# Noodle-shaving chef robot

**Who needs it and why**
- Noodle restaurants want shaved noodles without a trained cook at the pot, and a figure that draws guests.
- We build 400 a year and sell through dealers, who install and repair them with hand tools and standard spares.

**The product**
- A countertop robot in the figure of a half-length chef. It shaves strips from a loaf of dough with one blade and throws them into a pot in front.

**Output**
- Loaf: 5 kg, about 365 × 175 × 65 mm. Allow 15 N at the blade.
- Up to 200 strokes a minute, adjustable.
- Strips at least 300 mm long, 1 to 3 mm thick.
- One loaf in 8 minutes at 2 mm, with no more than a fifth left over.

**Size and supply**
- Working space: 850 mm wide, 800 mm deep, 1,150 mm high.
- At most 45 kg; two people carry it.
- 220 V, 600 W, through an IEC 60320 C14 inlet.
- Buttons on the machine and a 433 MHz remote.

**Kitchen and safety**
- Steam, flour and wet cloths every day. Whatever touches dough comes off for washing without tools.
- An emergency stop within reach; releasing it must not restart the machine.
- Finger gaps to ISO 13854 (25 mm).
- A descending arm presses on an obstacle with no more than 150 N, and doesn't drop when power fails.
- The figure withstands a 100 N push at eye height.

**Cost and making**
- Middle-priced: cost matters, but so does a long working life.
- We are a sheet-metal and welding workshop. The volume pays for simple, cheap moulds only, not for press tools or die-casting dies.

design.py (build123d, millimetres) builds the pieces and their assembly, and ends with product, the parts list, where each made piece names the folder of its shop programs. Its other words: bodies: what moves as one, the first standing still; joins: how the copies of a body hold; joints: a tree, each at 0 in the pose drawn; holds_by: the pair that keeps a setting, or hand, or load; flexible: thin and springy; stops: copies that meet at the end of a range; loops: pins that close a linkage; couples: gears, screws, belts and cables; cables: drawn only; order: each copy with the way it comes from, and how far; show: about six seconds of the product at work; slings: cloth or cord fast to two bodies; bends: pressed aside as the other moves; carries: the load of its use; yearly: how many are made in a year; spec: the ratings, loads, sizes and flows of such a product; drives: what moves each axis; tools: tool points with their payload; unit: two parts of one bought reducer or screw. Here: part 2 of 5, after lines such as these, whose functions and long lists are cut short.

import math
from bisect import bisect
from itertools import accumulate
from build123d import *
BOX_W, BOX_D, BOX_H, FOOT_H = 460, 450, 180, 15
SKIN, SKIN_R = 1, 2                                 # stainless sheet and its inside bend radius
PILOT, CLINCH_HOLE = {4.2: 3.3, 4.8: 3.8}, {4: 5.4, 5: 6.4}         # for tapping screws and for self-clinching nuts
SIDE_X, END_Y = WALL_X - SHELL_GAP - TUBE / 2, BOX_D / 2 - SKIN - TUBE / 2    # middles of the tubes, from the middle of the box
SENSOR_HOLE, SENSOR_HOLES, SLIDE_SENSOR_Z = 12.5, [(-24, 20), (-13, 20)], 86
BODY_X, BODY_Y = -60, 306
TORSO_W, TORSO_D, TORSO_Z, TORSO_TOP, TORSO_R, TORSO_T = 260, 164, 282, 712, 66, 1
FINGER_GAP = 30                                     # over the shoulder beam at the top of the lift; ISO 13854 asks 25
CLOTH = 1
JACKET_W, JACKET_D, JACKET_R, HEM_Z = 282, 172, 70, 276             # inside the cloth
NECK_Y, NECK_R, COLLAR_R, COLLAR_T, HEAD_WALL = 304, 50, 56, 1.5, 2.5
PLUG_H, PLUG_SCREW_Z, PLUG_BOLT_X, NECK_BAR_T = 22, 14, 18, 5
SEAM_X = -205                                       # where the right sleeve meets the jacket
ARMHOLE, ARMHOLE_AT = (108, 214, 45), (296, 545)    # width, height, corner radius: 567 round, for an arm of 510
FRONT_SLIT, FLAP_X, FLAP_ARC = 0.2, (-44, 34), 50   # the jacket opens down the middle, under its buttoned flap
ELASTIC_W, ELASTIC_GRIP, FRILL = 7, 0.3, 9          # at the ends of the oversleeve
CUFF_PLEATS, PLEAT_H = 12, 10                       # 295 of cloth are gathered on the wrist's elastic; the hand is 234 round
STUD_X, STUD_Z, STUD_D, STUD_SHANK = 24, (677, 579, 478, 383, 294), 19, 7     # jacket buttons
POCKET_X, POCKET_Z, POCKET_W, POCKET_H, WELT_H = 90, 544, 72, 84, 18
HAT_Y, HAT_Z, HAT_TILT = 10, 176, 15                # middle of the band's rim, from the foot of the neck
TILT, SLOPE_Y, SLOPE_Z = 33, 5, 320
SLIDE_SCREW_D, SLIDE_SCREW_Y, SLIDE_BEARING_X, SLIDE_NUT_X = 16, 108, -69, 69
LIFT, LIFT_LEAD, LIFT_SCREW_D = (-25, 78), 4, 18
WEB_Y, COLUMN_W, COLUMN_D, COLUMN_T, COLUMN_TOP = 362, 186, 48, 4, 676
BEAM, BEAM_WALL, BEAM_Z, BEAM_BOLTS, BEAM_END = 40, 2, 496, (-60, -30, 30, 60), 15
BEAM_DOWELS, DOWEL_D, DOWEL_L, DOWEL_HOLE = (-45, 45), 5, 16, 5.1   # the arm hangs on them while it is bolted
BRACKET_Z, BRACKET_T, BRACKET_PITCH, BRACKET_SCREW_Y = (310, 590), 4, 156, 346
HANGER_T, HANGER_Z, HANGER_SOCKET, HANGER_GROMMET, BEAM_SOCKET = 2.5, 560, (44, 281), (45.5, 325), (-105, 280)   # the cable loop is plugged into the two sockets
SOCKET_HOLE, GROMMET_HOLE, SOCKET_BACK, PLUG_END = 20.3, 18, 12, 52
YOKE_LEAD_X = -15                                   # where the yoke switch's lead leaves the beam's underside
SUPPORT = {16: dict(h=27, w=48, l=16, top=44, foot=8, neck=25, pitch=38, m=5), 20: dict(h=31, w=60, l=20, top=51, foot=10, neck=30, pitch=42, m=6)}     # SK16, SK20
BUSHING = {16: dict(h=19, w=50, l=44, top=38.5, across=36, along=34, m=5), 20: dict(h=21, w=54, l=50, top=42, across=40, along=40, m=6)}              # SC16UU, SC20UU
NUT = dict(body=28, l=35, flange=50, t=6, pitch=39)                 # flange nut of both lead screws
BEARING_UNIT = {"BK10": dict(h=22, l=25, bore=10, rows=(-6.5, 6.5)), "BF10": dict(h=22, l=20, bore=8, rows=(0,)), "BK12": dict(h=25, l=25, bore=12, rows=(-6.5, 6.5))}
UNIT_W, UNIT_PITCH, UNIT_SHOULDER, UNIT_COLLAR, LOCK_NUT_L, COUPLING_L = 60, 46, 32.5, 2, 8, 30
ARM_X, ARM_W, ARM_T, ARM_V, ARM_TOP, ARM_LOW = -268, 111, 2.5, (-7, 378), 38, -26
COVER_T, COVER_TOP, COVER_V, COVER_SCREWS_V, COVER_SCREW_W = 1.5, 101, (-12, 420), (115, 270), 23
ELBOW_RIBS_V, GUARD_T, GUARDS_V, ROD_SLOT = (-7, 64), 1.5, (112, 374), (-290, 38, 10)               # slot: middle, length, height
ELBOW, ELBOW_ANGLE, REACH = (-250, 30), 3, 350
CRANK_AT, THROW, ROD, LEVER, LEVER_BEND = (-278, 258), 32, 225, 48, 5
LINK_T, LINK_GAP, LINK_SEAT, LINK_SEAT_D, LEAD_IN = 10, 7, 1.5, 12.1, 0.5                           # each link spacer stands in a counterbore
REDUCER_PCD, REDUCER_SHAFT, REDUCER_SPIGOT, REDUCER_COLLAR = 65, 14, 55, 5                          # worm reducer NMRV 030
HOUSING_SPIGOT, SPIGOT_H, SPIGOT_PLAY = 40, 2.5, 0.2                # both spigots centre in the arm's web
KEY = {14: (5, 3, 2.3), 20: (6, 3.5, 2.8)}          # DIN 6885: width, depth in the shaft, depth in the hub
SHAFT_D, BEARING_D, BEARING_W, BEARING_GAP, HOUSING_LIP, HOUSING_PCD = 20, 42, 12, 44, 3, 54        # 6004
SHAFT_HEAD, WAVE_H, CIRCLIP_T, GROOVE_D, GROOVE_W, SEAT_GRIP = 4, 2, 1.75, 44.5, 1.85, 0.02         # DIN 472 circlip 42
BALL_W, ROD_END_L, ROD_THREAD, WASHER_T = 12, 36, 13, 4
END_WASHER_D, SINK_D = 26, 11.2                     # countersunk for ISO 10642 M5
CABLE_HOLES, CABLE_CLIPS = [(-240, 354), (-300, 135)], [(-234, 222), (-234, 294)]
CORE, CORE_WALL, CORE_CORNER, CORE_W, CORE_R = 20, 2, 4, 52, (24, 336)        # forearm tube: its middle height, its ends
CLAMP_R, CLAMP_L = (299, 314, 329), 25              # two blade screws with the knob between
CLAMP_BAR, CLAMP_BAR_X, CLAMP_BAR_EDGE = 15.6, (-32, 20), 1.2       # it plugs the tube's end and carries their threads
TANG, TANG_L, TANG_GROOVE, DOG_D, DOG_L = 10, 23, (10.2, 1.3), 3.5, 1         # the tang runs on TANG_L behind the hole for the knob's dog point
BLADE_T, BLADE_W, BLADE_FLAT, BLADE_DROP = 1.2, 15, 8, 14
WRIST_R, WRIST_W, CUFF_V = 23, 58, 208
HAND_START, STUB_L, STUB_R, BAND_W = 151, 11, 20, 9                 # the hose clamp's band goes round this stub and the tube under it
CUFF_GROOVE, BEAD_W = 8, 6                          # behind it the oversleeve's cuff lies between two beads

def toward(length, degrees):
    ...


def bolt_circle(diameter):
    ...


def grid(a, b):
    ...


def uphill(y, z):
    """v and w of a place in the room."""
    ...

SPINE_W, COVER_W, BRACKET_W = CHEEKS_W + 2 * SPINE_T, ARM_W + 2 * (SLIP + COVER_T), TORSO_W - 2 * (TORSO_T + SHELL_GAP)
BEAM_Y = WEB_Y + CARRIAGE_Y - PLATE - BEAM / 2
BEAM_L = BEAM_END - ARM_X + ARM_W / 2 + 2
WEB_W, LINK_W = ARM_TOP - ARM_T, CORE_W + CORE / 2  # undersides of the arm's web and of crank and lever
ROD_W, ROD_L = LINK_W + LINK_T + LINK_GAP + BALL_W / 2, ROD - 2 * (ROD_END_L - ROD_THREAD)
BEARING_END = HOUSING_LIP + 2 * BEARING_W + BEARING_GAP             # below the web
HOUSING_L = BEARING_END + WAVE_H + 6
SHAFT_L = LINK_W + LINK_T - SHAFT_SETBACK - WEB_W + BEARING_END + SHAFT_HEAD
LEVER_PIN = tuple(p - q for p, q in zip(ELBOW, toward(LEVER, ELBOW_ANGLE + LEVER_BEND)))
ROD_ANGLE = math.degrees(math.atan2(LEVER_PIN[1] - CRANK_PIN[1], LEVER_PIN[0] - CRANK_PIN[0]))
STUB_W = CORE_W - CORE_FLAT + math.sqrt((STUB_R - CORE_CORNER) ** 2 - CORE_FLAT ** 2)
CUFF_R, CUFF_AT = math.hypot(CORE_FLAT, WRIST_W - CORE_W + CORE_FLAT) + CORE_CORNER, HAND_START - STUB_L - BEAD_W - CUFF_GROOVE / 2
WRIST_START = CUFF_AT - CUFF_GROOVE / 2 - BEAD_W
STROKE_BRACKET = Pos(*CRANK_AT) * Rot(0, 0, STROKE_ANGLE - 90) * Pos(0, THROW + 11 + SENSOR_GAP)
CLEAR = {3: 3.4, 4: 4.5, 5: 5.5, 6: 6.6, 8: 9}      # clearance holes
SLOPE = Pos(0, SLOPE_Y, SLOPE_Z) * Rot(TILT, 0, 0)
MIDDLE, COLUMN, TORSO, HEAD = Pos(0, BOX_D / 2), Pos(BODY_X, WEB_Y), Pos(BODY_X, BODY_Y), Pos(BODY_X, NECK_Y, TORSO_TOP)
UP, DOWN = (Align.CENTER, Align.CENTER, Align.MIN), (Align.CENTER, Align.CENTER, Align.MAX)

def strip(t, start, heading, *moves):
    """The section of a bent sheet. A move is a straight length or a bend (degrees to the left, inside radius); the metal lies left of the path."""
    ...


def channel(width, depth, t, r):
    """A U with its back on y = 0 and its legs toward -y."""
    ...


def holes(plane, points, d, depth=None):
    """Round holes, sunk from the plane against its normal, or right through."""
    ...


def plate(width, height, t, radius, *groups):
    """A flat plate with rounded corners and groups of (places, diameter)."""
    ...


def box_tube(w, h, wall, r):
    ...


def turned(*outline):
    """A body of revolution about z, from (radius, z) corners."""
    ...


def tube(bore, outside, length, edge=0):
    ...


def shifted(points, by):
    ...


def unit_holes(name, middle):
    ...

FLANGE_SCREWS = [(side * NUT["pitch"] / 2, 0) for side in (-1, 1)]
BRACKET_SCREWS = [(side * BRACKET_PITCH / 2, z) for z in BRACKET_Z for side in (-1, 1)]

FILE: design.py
# ======== Arm under the cloth
def make_shoulder_beam():
    """Along x as in the room; the cables run inside it, and its front wall keeps the socket's nut from turning."""
    bolts = [(BODY_X + x, 0) for x in BEAM_BOLTS]
    with BuildPart() as part:
        with BuildSketch(Plane.YZ.offset(BEAM_END)):
            add(box_tube(BEAM, BEAM, BEAM_WALL, 3))
        extrude(amount=-BEAM_L)
        add([holes(Plane.XZ, bolts, CLEAR[6]), holes(Plane.XZ.offset(BEAM / 2), bolts, 12, 5), holes(Plane.XY.offset(BEAM / 2), [(CABLE_HOLES[0][0], 0)], GROMMET_HOLE, 5),
             holes(Plane.XY.offset(5 - BEAM / 2), shifted([BEAM_SOCKET], (0, -BEAM_Y)), SOCKET_HOLE, 5), holes(Plane.XY.offset(5 - BEAM / 2), [(YOKE_LEAD_X, 0)], GROMMET_HOLE, 5),
             holes(Plane.XZ.offset(5 - BEAM / 2), [(BODY_X + x, 0) for x in BEAM_DOWELS], DOWEL_HOLE, 5)], mode=Mode.SUBTRACT)
    return part.part


ARM_NUTS = [tuple((STROKE_BRACKET * Pos(*at)).position)[:2] for at in SENSOR_HOLES] + CABLE_CLIPS


def make_arm_channel():
    (v0, v1), beam = ARM_V, uphill(BEAM_Y, BEAM_Z)
    deep = beam[1] - 36
    with BuildPart() as part:
        with BuildSketch(Plane.XZ.offset(-v0)), Locations((ARM_X, ARM_TOP)):
            add(channel(ARM_W, ARM_TOP - deep, ARM_T, ARM_T))
        extrude(amount=v0 - v1)
        with BuildSketch(Plane.YZ.offset(ARM_X)):
            Polygon((v0, 50), (v0, 0), (50, ARM_LOW), (beam[0] - 60, ARM_LOW), (beam[0] - 30, deep), (beam[0] + 15, deep), (v1, -10), (v1, 50), align=None)
            with Locations(*[(v, 0) for v in (85, 155, 225)]):                        # air for the motor
                SlotOverall(56, 24, mode=Mode.SUBTRACT)
            with Locations(beam):
                RectangleRounded(BEAM + 0.3, BEAM + 0.3, 3, rotation=-TILT, mode=Mode.SUBTRACT)
        extrude(amount=ARM_W, both=True, mode=Mode.INTERSECT)
        web = [([ELBOW], HOUSING_SPIGOT + SPIGOT_PLAY), (shifted(bolt_circle(HOUSING_PCD), ELBOW), CLEAR[5]), ([CRANK_AT], REDUCER_SPIGOT + SPIGOT_PLAY),
               (shifted(bolt_circle(REDUCER_PCD), CRANK_AT), CLEAR[6]), (ARM_NUTS, CLINCH_HOLE[4]), (CABLE_HOLES, GROMMET_HOLE)]
        add([holes(Plane.XY, points, d) for points, d in web], mode=Mode.SUBTRACT)
        add(holes(Plane.YZ, [(v, COVER_SCREW_W) for v in COVER_SCREWS_V], CLINCH_HOLE[4]), mode=Mode.SUBTRACT)
    return part.part


def make_elbow_rib():
    """Across the channel, before and behind the elbow's housing."""
    half, corner = ARM_W / 2 - ARM_T, ARM_T + 1
    with BuildPart() as part:
        with BuildSketch():
            Polygon((-half, -30), (half, -30), (half, -corner), (half - corner, 0), (corner - half, 0), (-half, -corner), align=None)
        extrude(amount=ARM_T)
    return part.part


def guard(slot):
    """The two guards shut the crank's room between web and cover."""
    with BuildPart() as part:
        with BuildSketch() as flat:
            Rectangle(ARM_W - 4, COVER_TOP - COVER_T - 1 - ARM_TOP, align=(Align.CENTER, Align.MIN))
            fillet(flat.vertices().group_by(Axis.Y)[-1], 3)
            if slot:                                # the finished rod is laid in through a gate, which like the slot is too narrow for a finger
                gate = LEVER_PIN[0] + (GUARDS_V[0] + GUARD_T / 2 - LEVER_PIN[1]) / math.tan(math.radians(ROD_ANGLE))
                with Locations((ROD_SLOT[0] - ARM_X, ROD_W - ARM_TOP)):
                    SlotOverall(*ROD_SLOT[1:], mode=Mode.SUBTRACT)
                with Locations((gate - ARM_X, ROD_W - ARM_TOP)):
                    Rectangle(ROD_D + 1, COVER_TOP - ROD_W, align=(Align.CENTER, Align.MIN), mode=Mode.SUBTRACT)
        extrude(amount=GUARD_T)
    return part.part


def make_front_guard():
    return guard(True)


def make_rear_guard():
    return guard(False)


def make_arm_cover():
    (v0, v1), low, step = COVER_V, COVER_SCREW_W - 8, uphill(BEAM_Y, BEAM_Z)[0] - 40
    with BuildPart() as part:
        with BuildSketch(Plane.XZ.offset(-v0)), Locations((ARM_X, COVER_TOP)):
            add(channel(COVER_W, COVER_TOP - low, COVER_T, SKIN_R))
        extrude(amount=v0 - v1)
        with BuildSketch(Plane.YZ.offset(ELBOW[0])):                                  # the flap keeps cloth and fingers from the lever
            add(strip(COVER_T, (v0 + 5, COVER_TOP), 180, 5, (90, SKIN_R), COVER_TOP - ARM_TOP - 6))
        extrude(amount=ARM_X - ARM_W / 2 + SKIN_R + 1 - ELBOW[0])
        with BuildSketch(Plane.YZ.offset(ARM_X)):                                     # clears the beam
            Polygon((step, 0), (step, low), (step + 15, 30), (ARM_V[1], 30), (v1, 70), (v1, 0), align=None)
        extrude(amount=ARM_W, both=True, mode=Mode.SUBTRACT)
        with BuildSketch(Plane.YZ.offset(ARM_X)), Locations((v0, low)):               # the forearm swings out here
            RectangleRounded(2 * (95 - v0), 2 * (LINK_W + LINK_T + 10 - low), 8)
        extrude(amount=ARM_W, mode=Mode.SUBTRACT)
        add(holes(Plane.YZ, [(v, COVER_SCREW_W) for v in COVER_SCREWS_V], CLEAR[4]), mode=Mode.SUBTRACT)
    return part.part


HOUSING_FLANGE, HOUSING_BODY, HOUSING_FLANGE_L = 64, 50, 12


def make_elbow_housing():
    """z = 0 lies against the arm's web. The upper 6004 is pressed against the lip, 42 N7; the lower one slides in 42 H7, and a wave washer on a circlip preloads both."""
    seat, flange, body, spigot, groove = BEARING_D / 2, HOUSING_FLANGE / 2, HOUSING_BODY / 2, HOUSING_SPIGOT / 2, -BEARING_END - WAVE_H - CIRCLIP_T
    with BuildPart() as part:
        add(turned((seat - 3, SPIGOT_H), (spigot - LEAD_IN, SPIGOT_H), (spigot, SPIGOT_H - LEAD_IN), (spigot, 0), (flange - LEAD_IN, 0), (flange, -LEAD_IN), (flange, -HOUSING_FLANGE_L),
                   (body, -HOUSING_FLANGE_L - flange + body), (body, LEAD_IN - HOUSING_L), (body - LEAD_IN, -HOUSING_L), (seat + LEAD_IN, -HOUSING_L), (seat, LEAD_IN - HOUSING_L),
                   (seat, -HOUSING_LIP - BEARING_W - 1), (seat - SEAT_GRIP / 2, -HOUSING_LIP - BEARING_W), (seat - SEAT_GRIP / 2, -HOUSING_LIP), (seat - 3, -HOUSING_LIP)))
        with Locations((0, 0, groove)):
            Cylinder(GROOVE_D / 2, GROOVE_W, align=UP, mode=Mode.SUBTRACT)
        add([holes(Plane.XY, bolt_circle(HOUSING_PCD), 5, 9), holes(Plane.XY, bolt_circle(HOUSING_PCD), 4.2, 10.5)], mode=Mode.SUBTRACT)
    return part.part


def keyway(d, end):
    """The open keyway in a shaft's end, toward +x."""
    width, depth, _ = KEY[d]
    with BuildPart(mode=Mode.PRIVATE) as way:
        with BuildSketch(Plane.YZ.offset(d / 2 - depth)), Locations((0, end)):
            SlotCenterToCenter(2 * LINK_T, width, rotation=90)
        extrude(amount=d)
    return way.part


END_THREAD = 15


def make_elbow_shaft():
    r, head = SHAFT_D / 2, SHAFT_D / 2 + 2.5
    with BuildPart() as part:
        add(turned((0, 0), (head - 0.5, 0), (head, 0.5), (head, SHAFT_HEAD), (r, SHAFT_HEAD), (r, SHAFT_L - 0.5), (r - 0.5, SHAFT_L), (0, SHAFT_L)))       # ground to 20 k6
        add([holes(Plane.XY.offset(SHAFT_L), [(0, 0)], 5, END_THREAD), holes(Plane.XY.offset(SHAFT_L), [(0, 0)], 4.2, END_THREAD + 3)], mode=Mode.SUBTRACT)
        add(keyway(SHAFT_D, SHAFT_L), mode=Mode.SUBTRACT)
    return part.part


SPACERS = {"inner spacer": (SHAFT_D + 0.2, 26, BEARING_GAP), "lever spacer": (SHAFT_D + 0.2, 26, LINK_W - WEB_W + HOUSING_LIP),
           "crank spacer": (REDUCER_SHAFT + 0.2, 20, LINK_W - WEB_W - REDUCER_COLLAR), "link spacer": (8.2, 12, LINK_GAP + LINK_SEAT)}      # bore, outside, length


def make_inner_spacer():
    return tube(*SPACERS["inner spacer"], 0.3)


def make_lever_spacer():
    return tube(*SPACERS["lever spacer"], 0.3)


def make_crank_spacer():
    return tube(*SPACERS["crank spacer"], 0.3)


def make_link_spacer():
    return tube(*SPACERS["link spacer"], 0.3)


def make_end_washer():
    bore, sink, rim = CLEAR[5] / 2, SINK_D / 2, END_WASHER_D / 2
    return turned((bore, 0), (rim, 0), (rim, WASHER_T - 0.5), (rim - 0.5, WASHER_T), (sink, WASHER_T), (bore, WASHER_T - sink + bore))


def keyed_arm(d, hub, ends):
    """A plate keyed to a shaft at the origin. ends: (length, direction, radius) of its round ends; the first takes the link's spacer and bolt."""
    with BuildPart() as part:
        with BuildSketch():
            Circle(hub)
            for length, degrees, r in ends:
                end, lean = toward(length, degrees), math.degrees(math.acos((hub - r) / length))
                Polygon(toward(hub, degrees - lean), *shifted([toward(r, degrees - lean), toward(r, degrees + lean)], end), toward(hub, degrees + lean), align=None)
                with Locations(end):
                    Circle(r)
            Circle(d / 2, mode=Mode.SUBTRACT)
            Rectangle(d / 2 + KEY[d][2], KEY[d][0], align=(Align.MIN, Align.CENTER), mode=Mode.SUBTRACT)
        extrude(amount=LINK_T)
        Cone(d / 2 + LEAD_IN, d / 2, LEAD_IN, align=UP, mode=Mode.SUBTRACT)
        pin = [toward(*ends[0][:2])]
        add([holes(Plane.XY, pin, 8), holes(Plane.XY.offset(LINK_T), pin, LINK_SEAT_D, LINK_SEAT)], mode=Mode.SUBTRACT)
    return part.part


def make_crank():
    return keyed_arm(REDUCER_SHAFT, 17, [(THROW, 0, 11)])


def make_lever():
    return keyed_arm(SHAFT_D, 20, [(LEVER, 180 + LEVER_BEND, 11), (76, 0, 7)])


ROD_D, ROD_END_THREAD = 8, 24


def make_rod():
    a, b = ROD_END_THREAD, ROD_L - ROD_END_THREAD
    r = ROD_D / 2
    return turned((0, 0), (r - 0.8, 0), (r, 0.8), (r, a - 3), (3, a - 3), (3, a), (r, a), (r, b), (3, b), (3, b + 3), (r, b + 3), (r, ROD_L - 0.8), (r - 0.8, ROD_L), (0, ROD_L))


def make_forearm_tube():
    with BuildPart() as part:
        with BuildSketch(Plane.YZ.offset(CORE_R[0])):
            add(box_tube(CORE, CORE, CORE_WALL, CORE_CORNER))
        extrude(amount=CORE_R[1] - CORE_R[0])
        add(holes(Plane.XY.offset(CORE / 2), [(r, 0) for r in CLAMP_R], CLEAR[5], 5), mode=Mode.SUBTRACT)
    return part.part


def make_clamp_bar():
    """About the knob's axis. The groove in its underside guides the blade's tang on the flat of the tube's floor."""
    with BuildPart() as part:
        with BuildSketch(Plane.YZ.offset(CLAMP_BAR_X[0])) as section:
            Rectangle(CLAMP_BAR, CLAMP_BAR)
            chamfer(section.vertices(), CLAMP_BAR_EDGE)
        extrude(amount=CLAMP_BAR_X[1] - CLAMP_BAR_X[0])
        with BuildSketch(Plane.XY.offset(-CLAMP_BAR / 2)):
            SlotCenterToCenter(2 * TANG_L, TANG_GROOVE[0])
        extrude(amount=TANG_GROOVE[1], mode=Mode.SUBTRACT)
        add(holes(Plane.XY, [(r - CLAMP_R[1], 0) for r in CLAMP_R], 5), mode=Mode.SUBTRACT)
    return part.part


BLADE_BEND, BLADE_SLOPE, BLADE_WALL, BLADE_BEVEL, BLADE_FLANK = 2, 70, 80, 20, 2       # the bevel runs BLADE_FLANK up each flank


def blade_facets():
    """The strips in which the bevel is ground round the scoop: a plane on its outside, and the strip's two ends along that plane."""
    radius, facets = BLADE_BEND + BLADE_T, [(Plane.XY, -BLADE_FLAT / 2, BLADE_FLAT / 2)]
    for side, bend in ((-1, BLADE_SLOPE), (1, BLADE_WALL)):
        for k in (1, 2, 3):
            (c, s), half = toward(1, side * bend * k / 3), radius * math.tan(math.radians(bend / 6))
            plane = Plane((side * BLADE_FLAT / 2 + radius * s, 0, radius * (1 - c)), x_dir=(c, 0, s), z_dir=(-s, 0, c))
            facets.append((plane, *sorted((-side * half, side * (BLADE_FLANK if k == 3 else half)))))
    return facets


def blade_blank():
    """The origin lies under the middle of the flat that cuts."""
    (c, s), knob, radius = toward(1, BLADE_SLOPE), CLAMP_R[1] - REACH, BLADE_BEND + BLADE_T
    ramp = (BLADE_DROP - (radius + BLADE_BEND) * (1 - c)) / s
    tang = TANG_L - knob - BLADE_FLAT / 2 - ramp * c - (radius + BLADE_BEND) * s
    on_ramp = Plane((-BLADE_FLAT / 2 - radius * s - ramp * c, 0, radius * (1 - c) + ramp * s), x_dir=(c, 0, -s), z_dir=(s, 0, c))
    with BuildPart() as part:
        with BuildSketch(Plane.XZ):
            add(strip(BLADE_T, (knob - TANG_L, BLADE_DROP), 0, tang, (-BLADE_SLOPE, BLADE_BEND), ramp, (BLADE_SLOPE, BLADE_BEND), BLADE_FLAT, (BLADE_WALL, BLADE_BEND), 9, (60, BLADE_BEND), 4))
        extrude(amount=BLADE_W / 2, both=True)
        with BuildSketch(on_ramp.offset(2 * BLADE_T)):                                # the ramp narrows to the tang
            Polygon((-tang, TANG / 2), (1, TANG / 2), (6, BLADE_W / 2), (-tang, BLADE_W), align=None)
            mirror(about=Plane.XZ)
        extrude(amount=-2 * tang, mode=Mode.SUBTRACT)
        add(holes(Plane.XY, [(knob, 0)], DOG_D + 0.2), mode=Mode.SUBTRACT)
    return part.part


def make_blade():
    """The downhill edge of the scoop is bevelled inside."""
    edge, (run, rise) = -BLADE_W / 2, toward(3.6, BLADE_BEVEL)
    with BuildPart() as part:
        add(blade_blank())
        for plane, start, end in blade_facets():
            with BuildSketch(Plane(plane.location * Plane.YZ.offset(start).location)):
                Polygon((edge - run, -rise), (edge + run, rise), (edge - run, rise), align=None)
            extrude(amount=end - start, mode=Mode.SUBTRACT)
    return part.part


# ======== Torso under the jacket. x and y count from its axis
TORSO_HOLES = [(BRACKET_SCREW_Y - BODY_Y, z) for z in BRACKET_Z]
PLUG_BOLTS = [(side * PLUG_BOLT_X, 0) for side in (-1, 1)]


def make_torso_wrap():
    with BuildPart() as part:
        with BuildSketch(Plane.YZ), Locations((0, TORSO_TOP)):
            add(channel(TORSO_D, TORSO_TOP - TORSO_Z, TORSO_T, TORSO_R - TORSO_T))
        extrude(amount=TORSO_W / 2 - TORSO_T, both=True)
        add(holes(Plane.XY, shifted(PLUG_BOLTS, (0, NECK_Y - BODY_Y)), CLEAR[5]), mode=Mode.SUBTRACT)
    return part.part


def torso_side(slot):
    with BuildPart() as part:
        with BuildSketch() as flat:
            with Locations((0, TORSO_Z)):
                Rectangle(TORSO_D, TORSO_TOP - TORSO_Z, align=(Align.CENTER, Align.MIN))
            fillet(flat.vertices().group_by(Axis.Y)[-1], TORSO_R)
            with Locations(*TORSO_HOLES):
                Circle(CLEAR[5] / 2, mode=Mode.SUBTRACT)
            if slot:                                # open below, so that the torso drops over the shoulder beam
                with Locations((BEAM_Y - BODY_Y, TORSO_Z)):
                    RectangleRounded(BEAM + 8, 2 * (BEAM_Z + BEAM / 2 + LIFT[1] + FINGER_GAP - TORSO_Z), 6, mode=Mode.SUBTRACT)
        extrude(amount=TORSO_T)
    return part.part


def make_torso_left_side():
    return torso_side(False)


def make_torso_right_side():
    return torso_side(True)


def make_torso_bracket():
    with BuildPart() as part:
        with BuildSketch(), Locations((0, COLUMN_T + BRACKET_T)):
            add(channel(BRACKET_W, 34, BRACKET_T, BRACKET_T))
        extrude(amount=15, both=True)
        add([holes(Plane.XZ, [(x, 0) for x, _ in BRACKET_SCREWS[:2]], CLEAR[5]), holes(Plane.YZ, [(BRACKET_SCREW_Y - WEB_Y, 0)], CLINCH_HOLE[5])], mode=Mode.SUBTRACT)
    return part.part


def make_neck_bar():
    """It takes a knock on the head to the torso's sides."""
    return plate(TORSO_W - 2 * TORSO_T, 28, NECK_BAR_T, 1, (shifted(PLUG_BOLTS, (0, NECK_Y - BODY_Y)), CLEAR[5]))


PLUG_R, PLUG_PILOT = NECK_R - HEAD_WALL - 0.3, 18


def make_neck_plug():
    with BuildPart() as part:
        add(turned((0, 0), (PLUG_R, 0), (PLUG_R, PLUG_H - 1), (PLUG_R - 1, PLUG_H), (0, PLUG_H)))
        add(holes(Plane.XY, PLUG_BOLTS, CLEAR[5]), mode=Mode.SUBTRACT)
        add([holes(Plane((side * PLUG_R, 0, PLUG_SCREW_Z), z_dir=(side, 0, 0)), [(0, 0)], 3.3, PLUG_PILOT) for side in (-1, 1)], mode=Mode.SUBTRACT)
    return part.part


# ======== Sculpted bodies: each is a loft through rings of points
def blend(rows, at):
    """The row at this first value, on curves that pass through the given rows and never overshoot them."""
    k = min(max(bisect([r[0] for r in rows], at) - 1, 0), len(rows) - 2)
    rate = lambda i, n: (rows[i + 1][n] - rows[i][n]) / (rows[i + 1][0] - rows[i][0])

    def slope(i, n):
        p, q = rate(max(i - 1, 0), n), rate(min(i, len(rows) - 2), n)
        return 2 * p * q / (p + q) if p * q > 0 else 0

    h = rows[k + 1][0] - rows[k][0]
    t = (at - rows[k][0]) / h
    return [(1 - t) ** 2 * ((1 + 2 * t) * rows[k][n] + t * h * slope(k, n)) + t * t * ((3 - 2 * t) * rows[k + 1][n] + (t - 1) * h * slope(k + 1, n))
            for n in range(1, len(rows[0]))]


def mix(a, b, t):
    return tuple(p + (q - p) * t for p, q in zip(a, b))


def oblong(corners, radii, counts):
    """A ring round four rounded corners, with counts[k] points on the side that leaves corner k."""
    def arc(k):
        c, r = corners[k % 4], radii[k % 4]
        a, b = (mix(c, n, min(r / math.dist(c, n), 0.499)) for n in (corners[k % 4 - 1], corners[(k + 1) % 4]))
        weights = [((1 - t) ** 2, math.sqrt(2) * t * (1 - t), t * t) for t in (i / 16 for i in range(17))]
        return [tuple((u * p + v * q + w * s) / (u + v + w) for p, q, s in zip(a, c, b)) for u, v, w in weights]

    ring = []
    for k, count in enumerate(counts):
        line = arc(k)[8:] + arc(k + 1)[:9]
        run = [0, *accumulate(math.dist(p, q) for p, q in zip(line, line[1:]))]
        for s in (run[-1] * i / count for i in range(count)):
            i = bisect(run, s) - 1
            ring.append(mix(line[i], line[i + 1], (s - run[i]) / (run[i + 1] - run[i])))
    return ring


def tube_rings(rows, counts):
    """Rings through rows of (ring number, four corners, their radii)."""
    flat = [(n, *a, *b, *c, *d, *radii) for n, a, b, c, d, radii in rows]
    steps = [blend(flat, n) for n in range(rows[-1][0] + 1)]
    return [oblong([s[0:3], s[3:6], s[6:9], s[9:12]], s[12:], counts) for s in steps]


def pushed(rings, height, shut=()):
    """The rings moved outward by height(point); they wind anticlockwise about the way they follow each other.
    The first and last ring (0, -1) stay in their planes, or move as a whole where that end is shut."""
    def normal(i, j):
        a, b, c, d = rings[i][j - 1], rings[i][(j + 1) % len(rings[i])], rings[max(i - 1, 0)][j], rings[min(i + 1, len(rings) - 1)][j]
        u, v = [q - p for p, q in zip(a, b)], [q - p for p, q in zip(c, d)]
        n = [u[k - 2] * v[k - 1] - u[k - 1] * v[k - 2] for k in range(3)]
        return [p / math.hypot(*n) for p in n]

    out = [[tuple(p + h * n for p, n in zip(point, normal(i, j))) for j, point in enumerate(ring) for h in [height(point)]] for i, ring in enumerate(rings)]
    for i in (0, -1):
        k = min(range(3), key=lambda k: max(p[k] for p in rings[i]) - min(p[k] for p in rings[i]))
        level = sum(p[k] for p in out[i]) / len(out[i]) if i in shut else rings[i][0][k]
        out[i] = [(*p[:k], level, *p[k + 1:]) for p in out[i]]
    return out


def cloth(rings, shut=()):
    return hollow(pushed(rings, lambda p: CLOTH, shut), rings, 0 not in shut, -1 not in shut)


def bump(t):
    return (1 - t * t) ** 2 if abs(t) < 1 else 0


def folded(folds):
    """The height of cloth over its plain shape. A fold is (start, end, half width, height), and fades toward both ends."""
    def height(point):
        total = 0
        for a, b, width, high in folds:
            t = sum((p - u) * (v - u) for p, u, v in zip(point, a, b)) / math.dist(a, b) ** 2
            if 0 < t < 1:
                total += high * bump(math.dist(point, mix(a, b, t)) / width) * bump((2 * t - 1) ** 2)
        return total
    return height

def skin(rings):
    """Faces through the rings, lofted five rings at a time, and the two rims."""
    wires = [Wire([Edge.make_spline(ring, periodic=True, parameters=list(range(len(ring) + 1)))]) for ring in rings]
    return [face for k in range(0, len(wires) - 1, 4) for face in Shell.make_loft(wires[k:k + 5]).faces()], wires[0], wires[-1]


def lofted(rings):
    faces, first, last = skin(rings)
    return Solid(Shell([*faces, Face(first), Face(last)])).fix()


def hollow(outer, inner, open_first=True, open_last=False):
    """The wall between two lofts; an open end has a flat rim, a shut one a flat top."""
    (outside, *outer_rims), (inside, *inner_rims) = skin(outer), skin(inner)
    ends = [face for a, b, is_open in zip(outer_rims, inner_rims, (open_first, open_last)) for face in ([Face(a, [b])] if is_open else [Face(a), Face(b)])]
    return Solid(Shell([*outside, *inside, *ends])).fix()


def arch(z, half, radius, top):
    """Half the depth at height z of a body whose front and back roll over into a flat top."""
    return half - radius + math.sqrt(max(radius ** 2 - max(z - top + radius, 0) ** 2, 0))


# ---- Jacket, about the torso's axis
JACKET_FOLDS = [
    ((136, -82, 520), (136, -82, 200), 7, 1.5),     # side seam
    ((-62, -52, 706), (-128, -88, 590), 13, 4), ((-88, -54, 704), (-140, -82, 612), 11, 3.5), ((-108, -86, 630), (-66, -86, 520), 12, 3),
    ((-140, -84, 600), (-72, -86, 400), 18, 5), ((-128, -86, 470), (-104, -86, 250), 16, 4), ((-76, -86, 400), (-84, -86, 240), 13, 3),
    ((112, -54, 704), (78, -88, 598), 13, 3), ((134, -66, 690), (134, -82, 430), 10, 3), ((62, -86, 490), (118, -86, 420), 12, 2.5),
    ((112, -86, 480), (100, -86, 240), 14, 3.5), ((70, -86, 410), (64, -86, 240), 13, 3),
    ((141, -40, 704), (141, -76, 560), 11, 3), ((141, -22, 680), (141, -62, 470), 12, 3.5), ((136, -34, 708), (138, 70, 690), 22, 7), ((138, 30, 712), (138, 88, 620), 22, 7),
    ((141, -70, 352), (141, 86, 330), 12, 3), ((141, -40, 350), (141, -30, 240), 14, 3), ((141, 34, 330), (141, 46, 240), 14, 3),
    ((-141, -60, 430), (-141, -30, 240), 16, 2), ((-141, 40, 430), (-141, 50, 240), 18, 2),
    ((-90, 86, 640), (-60, 86, 240), 22, 4), ((90, 86, 640), (60, 86, 240), 22, 4), ((0, 86, 600), (0, 86, 220), 20, 3)]


def jacket_rings():
    edge, spring = (JACKET_W - TORSO_W) / 2, TORSO_TOP - JACKET_R
    rings = []
    for z in [*(HEM_Z + (spring - HEM_Z) * k / 52 for k in range(52)), *(spring + toward(JACKET_R, 90 * k / 20)[1] for k in range(21))]:
        x, y = arch(z, JACKET_W / 2, edge, TORSO_TOP), arch(z, JACKET_D / 2, JACKET_R, TORSO_TOP)
        radius = blend([(0, 20), (spring, 20), (TORSO_TOP - 12, 15), (TORSO_TOP, 5)], z)[0]
        rings.append(oblong([(-x, y, z), (-x, -y, z), (x, -y, z), (x, y, z)], [radius] * 4, (22, 60, 28, 30)))
    return pushed(rings, folded(JACKET_FOLDS))


def armhole(grown, x0, x1):
    """The opening between jacket and right sleeve, in the room's frame."""
    with BuildPart() as hole:
        with BuildSketch(Plane.YZ.offset(x0)):
            with Locations(ARMHOLE_AT):
                RectangleRounded(ARMHOLE[0] + 2 * grown, ARMHOLE[1] + 2 * grown, ARMHOLE[2] + grown)
        extrude(amount=x1 - x0)
    return hole.part


def neck_stand(grown, past=0):
    """The band that the collar is sewn to; it rises out of the shoulders."""
    with BuildPart() as stand:
        with Locations((0, NECK_Y - BODY_Y, TORSO_TOP + 6 + past)):
            Cylinder(COLLAR_R - CLOTH + grown, 40, align=DOWN)
        if grown:
            with BuildSketch(Plane.YZ):
                with Locations((0, TORSO_TOP + CLOTH / 2)):
                    RectangleRounded(JACKET_D + CLOTH, 3 * JACKET_R, JACKET_R + CLOTH / 2, align=(Align.CENTER, Align.MAX))
            extrude(amount=JACKET_W, both=True, mode=Mode.SUBTRACT)
    return stand.part


def make_jacket():
    side = BODY_X - (JACKET_W + CLOTH) / 2
    stubs = [TORSO.inverse() * armhole(CLOTH, SEAM_X, side), neck_stand(CLOTH)]
    holes = [TORSO.inverse() * armhole(0, SEAM_X - 2, side + 5), neck_stand(0, 2)]
    with BuildPart() as jacket:
        add(cloth(jacket_rings(), shut=[-1]))
        add(stubs, clean=False)
        add(holes, mode=Mode.SUBTRACT, clean=False)
        add(block((-FRONT_SLIT / 2, FRONT_SLIT / 2), (-JACKET_D, 0), (HEM_Z - 5, TORSO_TOP + 10)), mode=Mode.SUBTRACT, clean=False)
    return jacket.part


def make_jacket_flap():
    """The overlap of the double-breasted front: sewn to the left front, and buttoned to the right one."""
    with BuildPart() as flap:
        with BuildSketch(Plane.YZ.offset(FLAP_X[0])):
            add(strip(CLOTH, (-JACKET_D / 2 - CLOTH, HEM_Z), 90, TORSO_TOP - JACKET_R - HEM_Z, (-FLAP_ARC, JACKET_R + CLOTH), 1))
        extrude(amount=FLAP_X[1] - FLAP_X[0])
        with Locations(*[TORSO.inverse() * jacket_front(-STUD_X, z) for z in STUD_Z]):      # buttonholes
            Box(STUD_D + 2, 2, 4 * CLOTH, mode=Mode.SUBTRACT)
        with Locations(*[TORSO.inverse() * jacket_front(x, z) for z in STUD_Z for x in (-STUD_X, STUD_X)]):     # room for the thread shanks
            Box(STUD_SHANK + 0.2, STUD_SHANK + 0.2, 4 * CLOTH, mode=Mode.SUBTRACT)
    return flap.part


def collar_edges(degrees):
    """Heights of the collar's lower and upper edge, so many degrees round from the front."""
    y = NECK_Y - BODY_Y - toward(COLLAR_R, degrees)[0]
    beyond = max(abs(y) - JACKET_D / 2 + JACKET_R, 0)
    low = TORSO_TOP - JACKET_R + math.sqrt((JACKET_R + CLOTH + 0.6) ** 2 - beyond ** 2)
    return low, blend([(0, 722), (25, 734), (60, 745), (110, 752), (180, 755)], min(degrees, 360 - degrees))[0]


COLLAR_ANGLES = [1 + 358 * k / 48 for k in range(49)]


def make_collar():
    with BuildPart() as collar:
        for a in COLLAR_ANGLES:
            low, high = collar_edges(a)
            with BuildSketch(Plane.XZ.rotated((0, 0, a - 90))):
                with Locations((COLLAR_R, low)):
                    Rectangle(COLLAR_T, high - low, align=Align.MIN)
        loft()
    return collar.part


def make_pocket():
    with BuildPart() as pocket:
        with BuildSketch() as patch:
            Rectangle(POCKET_W, POCKET_H)
            fillet(patch.vertices().group_by(Axis.Y)[0], 8)
        extrude(amount=CLOTH)
    return pocket.part


def make_pocket_welt():
    with BuildPart() as welt:
        with BuildSketch():
            RectangleRounded(POCKET_W, WELT_H, 1)
        extrude(amount=CLOTH)
    return welt.part


# ---- Right sleeve and oversleeve, in the slope frame. Corners: top inner, top outer, bottom outer, bottom inner
def straight(n, v, x0, x1, low0, low1, high, top_r, low_r):
    return n, (x1, v, high), (x0, v, high), (x0, v, low0), (x1, v, low1), (top_r, top_r, low_r, low_r)


SLEEVE_X = (ARM_X - 61, ARM_X + 59.5)
SLEEVE_ROWS = [
    straight(0, 473, -296, -236, 74, 74, 90, 7, 7), straight(2, 467, -312, -220, 54, 54, 108, 16, 16), straight(5, 452, -324, -211, 22, 18, 132, 24, 22),
    straight(9, 422, -328, SLEEVE_X[1], -8, -22, 148, 26, 18), straight(14, 380, *SLEEVE_X, -46, -60, 150, 26, 12), straight(19, 340, *SLEEVE_X, -52, -80, 132, 20, 10),
    straight(24, 300, *SLEEVE_X, -52, -72, 112, 12, 10), straight(29, 260, *SLEEVE_X, -42, -38, 106, 9, 10), straight(34, 220, *SLEEVE_X, -32, -32, 104, 8, 9),
    straight(40, CUFF_V - 32, *SLEEVE_X, -32, -32, 104, 8, 9)]
SLEEVE_FOLDS = [((-232, 380, 148), (-322, 300, 112), 14, 4), ((-222, 335, 128), (-300, 236, 104), 13, 4), ((-226, 290, 110), (-250, 222, 104), 11, 3),
                ((-250, 440, 140), (-326, 370, 148), 13, 3), ((-329, 420, 110), (-329, 230, 40), 18, 4), ((-329, 380, 20), (-329, 230, -10), 16, 3),
                ((-209, 320, 112), (-209, 222, 50), 12, 1.5), ((-209, 268, 40), (-209, 222, -14), 11, 1.5)]
CUFF_ROW = lambda n, v: straight(n, v, SLEEVE_X[0] - CLOTH, SLEEVE_X[1] + CLOTH, -32 - CLOTH, -32 - CLOTH, 104 + CLOTH, 8 + CLOTH, 9 + CLOTH)


def on_forearm(x):
    return x, ELBOW[1] + (x - ELBOW[0]) * math.tan(math.radians(ELBOW_ANGLE)), WRIST_W


def wrist_row(n, along, r):
    x, v, w = on_forearm(ELBOW[0] + toward(along, ELBOW_ANGLE)[0])
    return n, (x, v + r, w + r), (x, v - r, w + r), (x, v - r, w - r), (x, v + r, w - r), (r,) * 4


OVERSLEEVE_ROWS = [
    CUFF_ROW(0, CUFF_V + ELASTIC_W + FRILL), CUFF_ROW(4, CUFF_V + ELASTIC_W), CUFF_ROW(7, CUFF_V - 4),
    (15, (-204, 182, 108), (-336, 182, 108), (-335, 182, -40), (-205, 182, -36), (14, 14, 20, 14)),
    (26, (-203, 140, 109), (-341, 130, 111), (-341, 130, -46), (-205, 140, -34), (16, 18, 26, 20)),
    (37, (-204, 106, 107), (-345, 66, 109), (-343, 66, -54), (-204, 110, -37), (12, 14, 32, 24)),
    (44, (-204, 92, 105), (-349, 8, 106), (-339, 6, -62), (-201, 98, -43), (8, 9, 38, 26)),
    (48, (-204, 86, 105), (-340, -17, 106), (-322, -26, -64), (-196, 93, -46), (8, 7, 38, 26)),
    (56, (-202, 81, 105), (-280, -20, 105), (-272, -38, -64), (-192, 89, -48), (8, 7, 36, 28)),
    (64, (-197, 78, 103), (-209, -17, 104), (-214, -36, -60), (-186, 87, -48), (9, 7, 36, 30)),
    (80, (-170, 86, 101), (-182, -14, 99), (-180, -28, -48), (-164, 86, -39), (26, 26, 40, 38)),
    (96, (-142, 86, 101), (-143, -10, 99), (-138, -17, -22), (-141, 84, -14), (34, 34, 44, 44)),
    (102, (-133, 72, 91), (-130, 1, 91), (-129, -2, 10), (-133, 70, 14), (34, 34, 38, 38)),
    wrist_row(106, CUFF_AT - ELASTIC_W / 2, WRIST_R + 1), wrist_row(109, CUFF_AT, CUFF_R + CLOTH), wrist_row(112, CUFF_AT + ELASTIC_W / 2 - CLOTH, CUFF_R + CLOTH)]
# The length that the stroke takes lies in four folds across the sleeve: two rolls on the upper arm and two deep tucks in the crook
ROLLS = [(12, 5, 15), (30, 5.5, 14)]                # middle ring, rings to each side, height
TUCKS = [(72, 8, 0.52), (88, 8, 0.66)]              # middle ring, rings to each side, share of the way in to the forearm tube
TUCK_ROUND = 1.8                                    # their flanks are moved so far along the forearm, which rounds crest and trough
PLEAT_ROWS = [(0, 0), (96, 0), (102, 0.5), (106, 0.85), (109, 1), (112, 1)]          # ring, share of the pleats' height
OVERSLEEVE_FOLDS = [
    ((-304, 180, 110), (-318, 30, 108), 14, 5), ((-238, 176, 110), (-260, 60, 108), 13, 4), ((-290, 180, 110), (-268, 100, 112), 10, 3.5), ((-340, 70, 110), (-226, 28, 105), 11, 3.5),
    ((-290, -6, 105), (-204, 56, 105), 13, 6), ((-202, 180, 90), (-199, 100, 0), 15, 4), ((-202, 180, 40), (-199, 128, -20), 13, 4),
    ((-340, 190, 80), (-347, 10, 50), 17, 5), ((-338, 190, 10), (-342, 20, -10), 17, 5), ((-345, -10, 92), (-215, -22, 40), 15, 8), ((-335, -16, 30), (-230, -30, -26), 16, 6),
    ((-280, -22, 52), (-190, -18, 64), 14, 6), ((-260, -30, -14), (-170, -24, 20), 15, 6), ((-230, -24, -46), (-140, 0, -8), 15, 5)]
LEFT_SLEEVE_X = JACKET_W / 2 + 2 * CLOTH
LEFT_SLEEVE_ROWS = [(n, (LEFT_SLEEVE_X + away, *front), (LEFT_SLEEVE_X + out, *front), (LEFT_SLEEVE_X + out, *back), (LEFT_SLEEVE_X + away, *back), (r / 2, r, r, r / 2))
                    for n, away, out, front, back, r in [
    (0, 6, 17, (20, 668), (44, 668), 5), (3, 1, 31, (2, 661), (62, 661), 14), (7, 0, 47, (-11, 640), (76, 640), 22), (12, 0, 55, (-18, 600), (80, 600), 24),
    (19, 0, 48, (-16, 540), (78, 535), 22), (26, 0, 44, (-14, 492), (74, 465), 20), (33, 0, 44, (-20, 472), (70, 396), 20), (39, 0, 42, (-31, 467), (28, 378), 20),
    (45, 0, 40, (-51, 466), (-36, 384), 20), (49, 0, 35, (-70, 459), (-66, 390), 17), (52, 1, 28, (-82, 453), (-82, 396), 13)]]
LEFT_SLEEVE_FOLDS = [((176, -14, 650), (178, -12, 470), 10, 4), ((196, 30, 640), (186, 50, 420), 14, 4), ((160, -18, 610), (172, -14, 480), 9, 3),
                     ((186, -20, 470), (186, 66, 430), 11, 4), ((182, -60, 402), (184, 60, 398), 10, 4), ((176, -58, 462), (180, -50, 388), 9, 3.5)]


def gathers(point, middle, axis, rim, count):
    """Small pleats behind an elastic edge that lies at rim on that axis."""
    a, b = (point[k] - middle[k] for k in range(3) if k != axis)
    return 2.5 * bump((point[axis] - rim + 22) / 15) * math.sin(count * math.atan2(a, b) / 2) ** 2


def sleeve_rings():
    return pushed(tube_rings(SLEEVE_ROWS, (26, 30, 22, 32)), folded(SLEEVE_FOLDS))


def sleeve_mouth(grown, past=0):
    """The short tube by which the sleeve's inner side runs into the armhole."""
    return SLOPE.inverse() * armhole(grown, SLEEVE_X[1] - 6 - past, SEAM_X + past)


def make_sleeve():
    rings = sleeve_rings()
    with BuildPart() as sleeve:
        add(sleeve_mouth(CLOTH), clean=False)
        add(lofted(pushed(rings, lambda p: CLOTH / 2, shut=[0])), mode=Mode.SUBTRACT, clean=False)
        add(cloth(rings, shut=[0]), clean=False)
        add(sleeve_mouth(0, 2), mode=Mode.SUBTRACT, clean=False)
    return sleeve.part


def frill(point):
    """The ruffle that stands out beyond the upper elastic."""
    return max(point[1] - CUFF_V - ELASTIC_W, 0) / FRILL * (1.5 + 3 * math.sin(7 * math.atan2(point[0] - ARM_X, point[2] - 36)) ** 2)


def tucked(point, n, turn):
    """A point of ring n, so far round from the top inner corner, with the rolls, the tucks and the cuff's pleats."""
    point = Vector(point)
    from_arm, from_forearm = point - Vector(ARM_X, point.Y, ARM_TOP), point - Vector(on_forearm(point.X))
    inside, hanging = bump(((turn + 0.54) % 1 - 0.5) / 0.45), bump((turn - 0.52) / 0.3)       # under the elbow's outside the cloth hangs nearly smooth
    roll = sum(high * bump((n - middle) / half) for middle, half, high in ROLLS) * inside * (1 + 0.1 * math.cos(2 * math.pi * CUFF_PLEATS * turn))
    for middle, half, share in TUCKS:
        if abs(phase := math.pi * (n - middle) / half) < math.pi:
            point += (Vector(TUCK_ROUND * math.sin(2 * phase), 0, 0) - from_forearm * share * math.cos(phase / 2) ** 2) * (1 - 0.9 * hanging)
    pleat = blend(PLEAT_ROWS, n)[0] * PLEAT_H * math.sin(math.pi * CUFF_PLEATS * turn) ** 4
    return tuple(point + from_arm.normalized() * roll + from_forearm.normalized() * pleat)


def oversleeve_rings():
    folds = folded(OVERSLEEVE_FOLDS)
    rings = pushed(tube_rings(OVERSLEEVE_ROWS, (2 * CUFF_PLEATS,) * 4), lambda p: folds(p) + frill(p) + gathers(p, (ARM_X, 0, 36), 1, CUFF_V, 14))
    return [[tucked(point, n, k / len(ring)) for k, point in enumerate(ring)] for n, ring in enumerate(rings)]


def make_oversleeve():
    with BuildPart() as sleeve:
        add(cloth(oversleeve_rings()), clean=False)
    return sleeve.part


def left_sleeve_rings():
    return pushed([ring[::-1] for ring in tube_rings(LEFT_SLEEVE_ROWS, (12, 20, 10, 14))], folded(LEFT_SLEEVE_FOLDS))


def make_left_sleeve():
    """The left sleeve is empty: it is bent forward at the elbow, and sewn to the jacket's side."""
    with BuildPart() as sleeve:
        add(cloth(left_sleeve_rings(), shut=[0]), clean=False)
    return sleeve.part


# ---- Head, from the foot of the neck. Rows: height, half width, front, back, fullness of the front
HEAD_ROWS = [(0, NECK_R, -NECK_R, NECK_R, 2), (24, NECK_R, -NECK_R, NECK_R, 2), (36, 49, -49, 50, 2), (44, 49, -52, 51, 2), (49, 50, -63, 52, 1.8),
             (57, 52, -69, 54, 1.8), (72, 58, -69, 59, 1.9), (89, 64, -70, 66, 2.05), (110, 70, -70, 77, 2.25), (134, 74, -71, 89, 2.45), (156, 76, -72, 97, 2.55),
             (178, 77, -76, 100, 2.55), (198, 76, -74, 99, 2.4), (222, 70, -63, 92, 2.2), (242, 57, -46, 77, 2), (256, 37, -22, 55, 2), (262, 12, 4, 28, 2)]
WIDEST = [(0, 0), (24, 0), (160, 16), (280, 16)]    # height and place of the widest line, where the mould parts
EYE_X, EYE_Z, MOUTH_Z, EAR_Z = 34, 155, 89, 144
NOSE_ROWS = [(100, 0, 15), (104, 2, 15), (109, 12, 16), (115, 17, 17), (124, 14.5, 16), (140, 8.5, 14), (158, 3, 14), (176, 0, 16)]    # height, rise, half width


def face_relief(x, z):
    """How far nose, eyes, brows, lips, cheeks and chin stand before the plain head."""
    x = abs(x)
    blob = lambda x0, z0, wide, high: bump(math.hypot((x - x0) / wide, (z - z0) / high))
    rise, half = blend(NOSE_ROWS, min(max(z, NOSE_ROWS[0][0]), NOSE_ROWS[-1][0]))
    nose = rise * bump(x / half) + 6 * blob(12, 111, 10, 10)
    across = (x - EYE_X) / 19
    line, gape = EYE_Z + 1.5 * across, max(1 - across * across, 0)
    eye = -6 * blob(EYE_X - 4, EYE_Z + 1, 28, 21) + 4.5 * blob(EYE_X, EYE_Z, 19, 13)
    lids = bump(across ** 3) * (1.6 * bump((z - line - 8.5 * gape) / 4.6) + 1 * bump((z - line + 7 * gape) / 4))
    brow = 1.6 * bump(((x - 36) / 27) ** 2) * bump((z - 179 + 6 * ((x - 42) / 27) ** 2) / 5.5)
    lips = 3 * blob(0, MOUTH_Z, 36, 22) + bump((x / 27) ** 1.5) * (2.8 * bump((z - MOUTH_Z - 5.4) / 6.4) + 3.2 * bump((z - MOUTH_Z + 6.2) / 7.2))
    return nose + eye + lids + brow + lips + 2.5 * blob(42, 124, 26, 26) + 3 * blob(0, 61, 24, 14) - 1.5 * blob(0, 75, 20, 7)


def ear_relief(y, z):
    """y counts from the widest line."""
    r = math.hypot((y - 2 - 0.12 * (z - EAR_Z)) / 20, (z - EAR_Z) / 27)
    return 7.5 * bump(r ** 2.5) - 2.5 * bump(r / 0.55)


def head_point(degrees, z):
    """A point of the plain head, so many degrees round from the nose toward the left ear."""
    half, front, back, full = blend(HEAD_ROWS, z)
    widest = blend(WIDEST, z)[0]
    ahead, aside = toward(1, degrees)
    depth, n = (widest - front, full) if ahead > 0 else (back - widest, 2.1 if z > 30 else 2)
    r = (abs(ahead) ** n + abs(aside) ** n) ** (-1 / n)
    return half * r * aside, widest - depth * r * ahead, z


def head_rings():
    half_turn = [1.8 * k for k in range(27)] + [48.6 + 2.6 * k for k in range(27)] + [120, 125, 132, 140, 150, 160, 170]
    angles = [-180] + [-a for a in half_turn[:0:-1]] + half_turn
    levels = [0, 6, 12, 18, 24, 29, 34, 38, *range(42, 190, 2), 190, 193, 197, 202, 208, 215, 223, 231, 238, 244, 250, 255, 258, 260.5, 262]
    return [[(x + math.copysign(ear_relief(y - blend(WIDEST, z)[0], z), x), y - face_relief(x, z) * (y < 0), z) for x, y, _ in (head_point(a, z) for a in angles)] for z in levels]


def make_head():
    rings = head_rings()
    with BuildPart() as head:
        add(hollow(rings, pushed(rings, lambda p: -HEAD_WALL, shut=[-1])), clean=False)
        with Locations((0, 0, PLUG_SCREW_Z)):
            Cylinder(2.25, 3 * NECK_R, rotation=(0, 90, 0), mode=Mode.SUBTRACT)      # screws into the neck plug
    return head.part


# ---- Hat, from the middle of its rim. Rows: ring number, height, lean, shift back, width and depth against the rim's, depth of the pleats
HAT_ROWS = [(0, 0, 0, 0, 1, 1, 0), (3, 16, 0, -2, 1.02, 1.02, 0), (7, 50, 0, -7, 1.07, 1.06, 0), (9, 57, 0.02, -7, 1.08, 1.06, 1), (12, 65, 0.06, -6, 1.24, 1.16, 5),
            (16, 79, 0.17, -10, 1.52, 1.34, 8), (19, 91, 0.2, -11, 1.62, 1.41, 8), (22, 102, 0.21, -13, 1.5, 1.31, 7), (26, 115, 0.22, -16, 1.1, 0.98, 4), (29, 122, 0.15, -20, 0.6, 0.52, 1),
            (32, 125, 0, -22, 0.12, 0.1, 0)]
HAT_PLEATS = 16


def hat_rings():
    rim = []
    for k in range(8 * HAT_PLEATS):
        degrees, z = 180 + 360 * k / (8 * HAT_PLEATS), HAT_Z
        for _ in range(6):                          # the band sits where its slanted rim meets the head
            x, y, _ = head_point(degrees, z)
            z = HAT_Z - (y - HAT_Y) * math.tan(math.radians(HAT_TILT))
        rim.append((x, (y - HAT_Y) / math.cos(math.radians(HAT_TILT))))
    rings = []
    for n in range(HAT_ROWS[-1][0] + 1):
        high, lean, back, wide, deep, pleat = blend(HAT_ROWS, n)
        tuck = lambda k: 1 + pleat / 120 * (abs(math.sin(math.pi * (k + 0.5) / 8)) ** 0.8 - 0.75)
        rings.append([(x * wide * tuck(k), y * deep * tuck(k) + back, high + lean * y * deep + 40 * (tuck(k) - 1) * (n > 19)) for k, (x, y) in enumerate(rim)])
    return rings


def make_hat():
    with BuildPart() as hat:
        add(cloth(hat_rings(), shut=[-1]), clean=False)
    return hat.part


# ---- Hand, in the forearm's frame. Rows: distance from the elbow, middle across, middle height, half width, half height
PALM_ROWS = [(HAND_START, 0, WRIST_W, WRIST_R, WRIST_R), (166, 1, 61, 29, 24), (186, 1, 67, 37, 21), (204, 1, 73, 39, 16), (216, 1, 76, 35, 11), (221, 1, 77, 24, 5)]
FINGER_ROWS = [
    [(192, 22, 77, 9, 8), (210, 26, 82, 10.5, 10), (240, 26, 84, 9.5, 9), (262, 22, 78, 8.2, 7.8), (277, 18, 72, 7, 6.5)],
    [(192, 6, 79, 9, 8), (212, 7, 82, 10.5, 10), (244, 6, 82, 9.5, 9), (268, 4, 76, 8.2, 7.8), (283, 2, 70, 7, 6.5)],
    [(192, -10, 75, 9, 8), (210, -12, 77, 10, 9.5), (240, -13, 76, 9, 8.5), (262, -13, 71, 8, 7.5), (277, -13, 67, 6.8, 6.2)],
    [(188, -23, 66, 8, 8), (206, -29, 67, 9, 9), (230, -30, 65, 8, 7.8), (246, -28, 62, 7.2, 7), (258, -25, 59, 6.2, 5.8)],
    [(160, 12, 58, 9, 10), (182, 29, 58, 12, 12), (204, 42, 55, 10, 10), (220, 46, 52, 9, 8.5), (234, 45, 50, 7.5, 7)]]      # index, middle, ring, little, thumb


def limb(rows, tip=False):
    """An oval body along the forearm; with tip it ends in a dome."""
    first, last = rows[0][0], rows[-1][0] - (rows[-1][4] if tip else 0)
    stations = [(first + (last - first) * k / 16, 1) for k in range(17)]
    if tip:
        stations += [(last + toward(rows[-1][4], a)[1], toward(1, a)[0]) for a in (25, 45, 62, 78)]
    rings = []
    for r, size in stations:
        across, high, a, b = blend(rows, r)
        rings.append([(r, across + toward(a * size, t)[0], high + toward(b * size, t)[1]) for t in range(-90, 270, 20)])
    return lofted(rings)


def saddle():
    """The groove by which the hand sits astride the forearm tube; it opens downward with draft."""
    with BuildPart(mode=Mode.PRIVATE) as groove:
        with BuildSketch(Plane.YZ.offset(WRIST_START - 5)), Locations((0, CORE_W + CORE / 2)):
            Trapezoid(CORE + 1.2, 34, 89, align=(Align.CENTER, Align.MAX))
        extrude(amount=115)
    return groove.part


def make_hand():
    # the fingers lie in one layer, so that two mould halves free them
    with BuildPart() as hand:
        add(limb(PALM_ROWS))
        for rows in FINGER_ROWS:
            add(limb(rows, tip=True))
        with BuildSketch(Plane.YZ.offset(HAND_START)), Locations((0, STUB_W)):
            Circle(STUB_R)
        extrude(amount=-STUB_L)
        with BuildSketch(Plane.XZ) as beads, Locations((CUFF_AT, WRIST_W)):
            Rectangle(CUFF_GROOVE + 2 * BEAD_W, WRIST_R, align=(Align.CENTER, Align.MIN))
            with Locations((0, CUFF_R)):
                Rectangle(CUFF_GROOVE, WRIST_R, align=(Align.CENTER, Align.MIN), mode=Mode.SUBTRACT)
            fillet(beads.vertices().group_by(Axis.Y)[-1], 2)
        revolve(axis=Axis((0, 0, WRIST_W), (1, 0, 0)))
        add(saddle(), mode=Mode.SUBTRACT)
    return hand.part


# ======== Bought parts, drawn simply to their sizes
def hexagon(across, z0, z1):
    with BuildPart(mode=Mode.PRIVATE) as part:
        with BuildSketch(Plane.XY.offset(z0)):
            RegularPolygon(across / 2, 6, major_radius=False)
        extrude(amount=z1 - z0)
    return part.part


def block(x, y, z, radius=0):
    """A box between pairs of coordinates, with its upright edges rounded."""
    with BuildPart(mode=Mode.PRIVATE) as part:
        with Locations((x[0], y[0], z[0])):
            Box(x[1] - x[0], y[1] - y[0], z[1] - z[0], align=Align.MIN)
        if radius:
            fillet(part.edges().filter_by(Axis.Z), radius)
    return part.part


def peg(d, z0, z1):
    return turned((0, z0), (d / 2, z0), (d / 2, z1), (0, z1))


def built(solids, cuts=()):
    with BuildPart() as part:
        add(list(solids))
        if cuts:
            add(list(cuts), mode=Mode.SUBTRACT)
    return part.part


def make_screw(standard, d, length):
    shank = [(0, -length), (d / 2 - 0.5, -length), (d / 2, 0.5 - length)]
    if standard == "ISO4762":
        r = {4: 7, 5: 8.5, 6: 10, 8: 13}[d] / 2
        return built([turned(*shank, (d / 2, 0), (r, 0), (r, 0.9 * d), (r - 0.1 * d, d), (0, d))], [hexagon({4: 3, 5: 4, 6: 5, 8: 6}[d], 0.45 * d, d)])
    if standard == "ISO7380":
        r, k = {4: 7.6, 5: 9.5, 8: 14}[d] / 2, 0.55 * d
        return built([turned(*shank, (d / 2, 0), (r, 0), (r, 0.15 * k), (0.9 * r, 0.4 * k), (0.7 * r, 0.75 * k), (0.42 * r, k), (0, k))], [hexagon({4: 2.5, 5: 3, 8: 5}[d], 0.4 * k, k)])
    if standard == "ISO10642":
        return built([turned(*shank, (d / 2, -0.62 * d), (1.12 * d, 0), (0, 0))], [hexagon(3, -2, 0)])
    if standard == "ISO4026":
        return built([turned(*shank, (d / 2, 0), (0, 0))], [hexagon(d / 2, -3, 0)])
    r, k = {3: (2.8, 2.4), 4: (4, 3.1), 4.2: (4, 3.1), 4.8: (4.55, 3.9), 5: (4.75, 3.7)}[d]             # pan heads with a cross recess
    tip = [(0, -length), (0.4, -length), (d / 2, 0.8 * d - length)] if standard == "TAPPING" else shank
    cross = [block((-a, a), (-b, b), (0.45 * k, k)) for a, b in ((0.5 * r, 0.1 * d), (0.1 * d, 0.5 * r))]
    return built([turned(*tip, (d / 2, 0), (r, 0), (r, 0.45 * k), (0.85 * r, 0.78 * k), (0.6 * r, k), (0, k))], cross)


NUT_SIZE = {3: (5.5, 2.4), 4: (7, 3.2), 5: (8, 4.7), 6: (10, 5.2), 7: (11, 2), 8: (13, 6.8), 12: (17, 4), 20: (26, 6)}      # across flats, height


def make_nut(d, standard="ISO4032"):
    across, height = NUT_SIZE[d]
    insert = [peg(0.94 * across, height, d + 1 + 0.2 * (d == 5))] if standard == "ISO10511" else []
    return built([hexagon(across, 0, height), *insert], [peg(d, -1, 10)])


def make_clinch_nut(d):
    shank, body = CLINCH_HOLE[d] / 2, {4: 7.9, 5: 8.7}[d] / 2
    return turned((d / 2, -0.9), (shank, -0.9), (shank, 0), (body, 0), (body, 2), (d / 2, 2))


TOOTHED_T = 0.5


def make_toothed_washer(d):
    with BuildPart() as part:
        with BuildSketch():
            Circle(d)
            Circle(d / 2 + 0.15, mode=Mode.SUBTRACT)
            with PolarLocations(d, 8):
                Rectangle(d / 2, d / 4, mode=Mode.SUBTRACT)
        extrude(amount=TOOTHED_T)
    return part.part


def make_foot():
    return turned((0, -FOOT_H), (14, -FOOT_H), (17, -2), (17, 0), (4, 0), (4, 10), (0, 10))


def make_support(d):
    """The shaft lies along x; the foot stands on z = 0."""
    s = SUPPORT[d]
    x = (-s["l"] / 2, s["l"] / 2)
    return built([block(x, (-s["w"] / 2, s["w"] / 2), (0, s["foot"])), block(x, (-s["neck"] / 2, s["neck"] / 2), (0, s["top"])),
                  holes(Plane.XZ.offset(s["neck"] / 2 + 0.8), [(0, s["top"] - 4.5)], 7, 2)],
                 [holes(Plane.YZ, [(0, s["h"])], d), holes(Plane.XY, [(0, -s["pitch"] / 2), (0, s["pitch"] / 2)], CLEAR[s["m"]]), block(x, (-0.6, 0.6), (s["h"], s["top"]))])


def make_bushing(d):
    """The shaft is the x axis; the bolted face looks up."""
    s = BUSHING[d]
    half, low = s["w"] / 2, s["h"] - s["top"]
    with BuildPart() as part:
        with BuildSketch(Plane.YZ):
            Polygon((-half, s["h"]), (-half, low + 7), (8 - half, low + 7), (12 - half, low), (half - 12, low), (half - 8, low + 7), (half, low + 7), (half, s["h"]), align=None)
            Circle(d / 2 + 0.02, mode=Mode.SUBTRACT)
        extrude(amount=s["l"] / 2, both=True)
        add(holes(Plane.XY.offset(s["h"]), grid(s["along"], s["across"]), s["m"], 12), mode=Mode.SUBTRACT)
    return part.part


def make_unit_housing(name):
    """The screw lies along x; the foot stands on z = 0."""
    s = BEARING_UNIT[name]
    x = (-s["l"] / 2, s["l"] / 2)
    mouth = [holes(Plane.YZ.offset(-3.5), [(0, s["h"])], 22, s["l"])] if name == "BF10" else []
    return built([block(x, (-UNIT_W / 2, UNIT_W / 2), (0, UNIT_SHOULDER)), block(x, (-17, 17), (0, s["h"] + 17))],
                 [holes(Plane.YZ, [(0, s["h"])], s["bore"] + 7.1), holes(Plane.XY, unit_holes(name, 0), CLEAR[6]), *mouth])


def make_unit_ring(name):
    s = BEARING_UNIT[name]
    r, half = s["bore"] / 2, s["l"] / 2
    if name == "BF10":
        return turned((r, -4), (r + 3.5, -4), (r + 3.5, 4), (r, 4))
    return turned((r, -half - UNIT_COLLAR), (r + 5, -half - UNIT_COLLAR), (r + 5, -half - 0.05), (r + 3.5, -half - 0.05), (r + 3.5, half + 0.05), (r + 5, half + 0.05),
                  (r + 5, half + UNIT_COLLAR), (r, half + UNIT_COLLAR))


def make_lock_nut(d):
    return built([block((-d / 2 - 3.5, d / 2 + 3.5), (-d / 2 - 3.5, d / 2 + 3.5), (0, LOCK_NUT_L), 3)], [peg(d, -1, 10)])


JOURNAL, STUB = 40, 15                              # machined ends of both lead screws
SLIDE_SCREW_L, LIFT_SCREW_L = SIDE_X - 4 - SLIDE_BEARING_X - UNIT_COLLAR, 170


def make_lead_screw(d, length, far=0):
    """z = 0 is the shoulder at the fixed bearing. The journals lie under the threads' roots, 11.5 and 13.5 to ISO 2904."""
    journal, stub = {16: (5, 4), 18: (6, 5)}[d]
    tail = [(d / 2, length), (4, length), (4, length + far), (0, length + far)] if far else [(d / 2, length - 1), (d / 2 - 1, length), (0, length)]
    return turned((0, -JOURNAL - STUB), (stub - 0.5, -JOURNAL - STUB), (stub, 0.5 - JOURNAL - STUB), (stub, -JOURNAL), (journal, -JOURNAL), (journal, 0), (d / 2, 0), *tail)


def make_flange_nut(d):
    s = NUT
    with BuildPart() as part:
        add(peg(s["flange"], -s["t"], 0))
        Box(s["flange"], s["body"] + 6, 3 * s["t"], mode=Mode.INTERSECT)
        add(peg(s["body"], 0, s["l"] - s["t"]))
        add([holes(Plane.XY, [(0, 0)], d + 0.1), holes(Plane.XY, FLANGE_SCREWS, CLEAR[5])], mode=Mode.SUBTRACT)
    return part.part


def make_coupling(d):
    slits = [block((-13, 4), (-13, 13), (11, 11.8)), block((-4, 13), (-13, 13), (18.2, 19))]
    return built([tube(d, 25, COUPLING_L, 0.5)], slits)
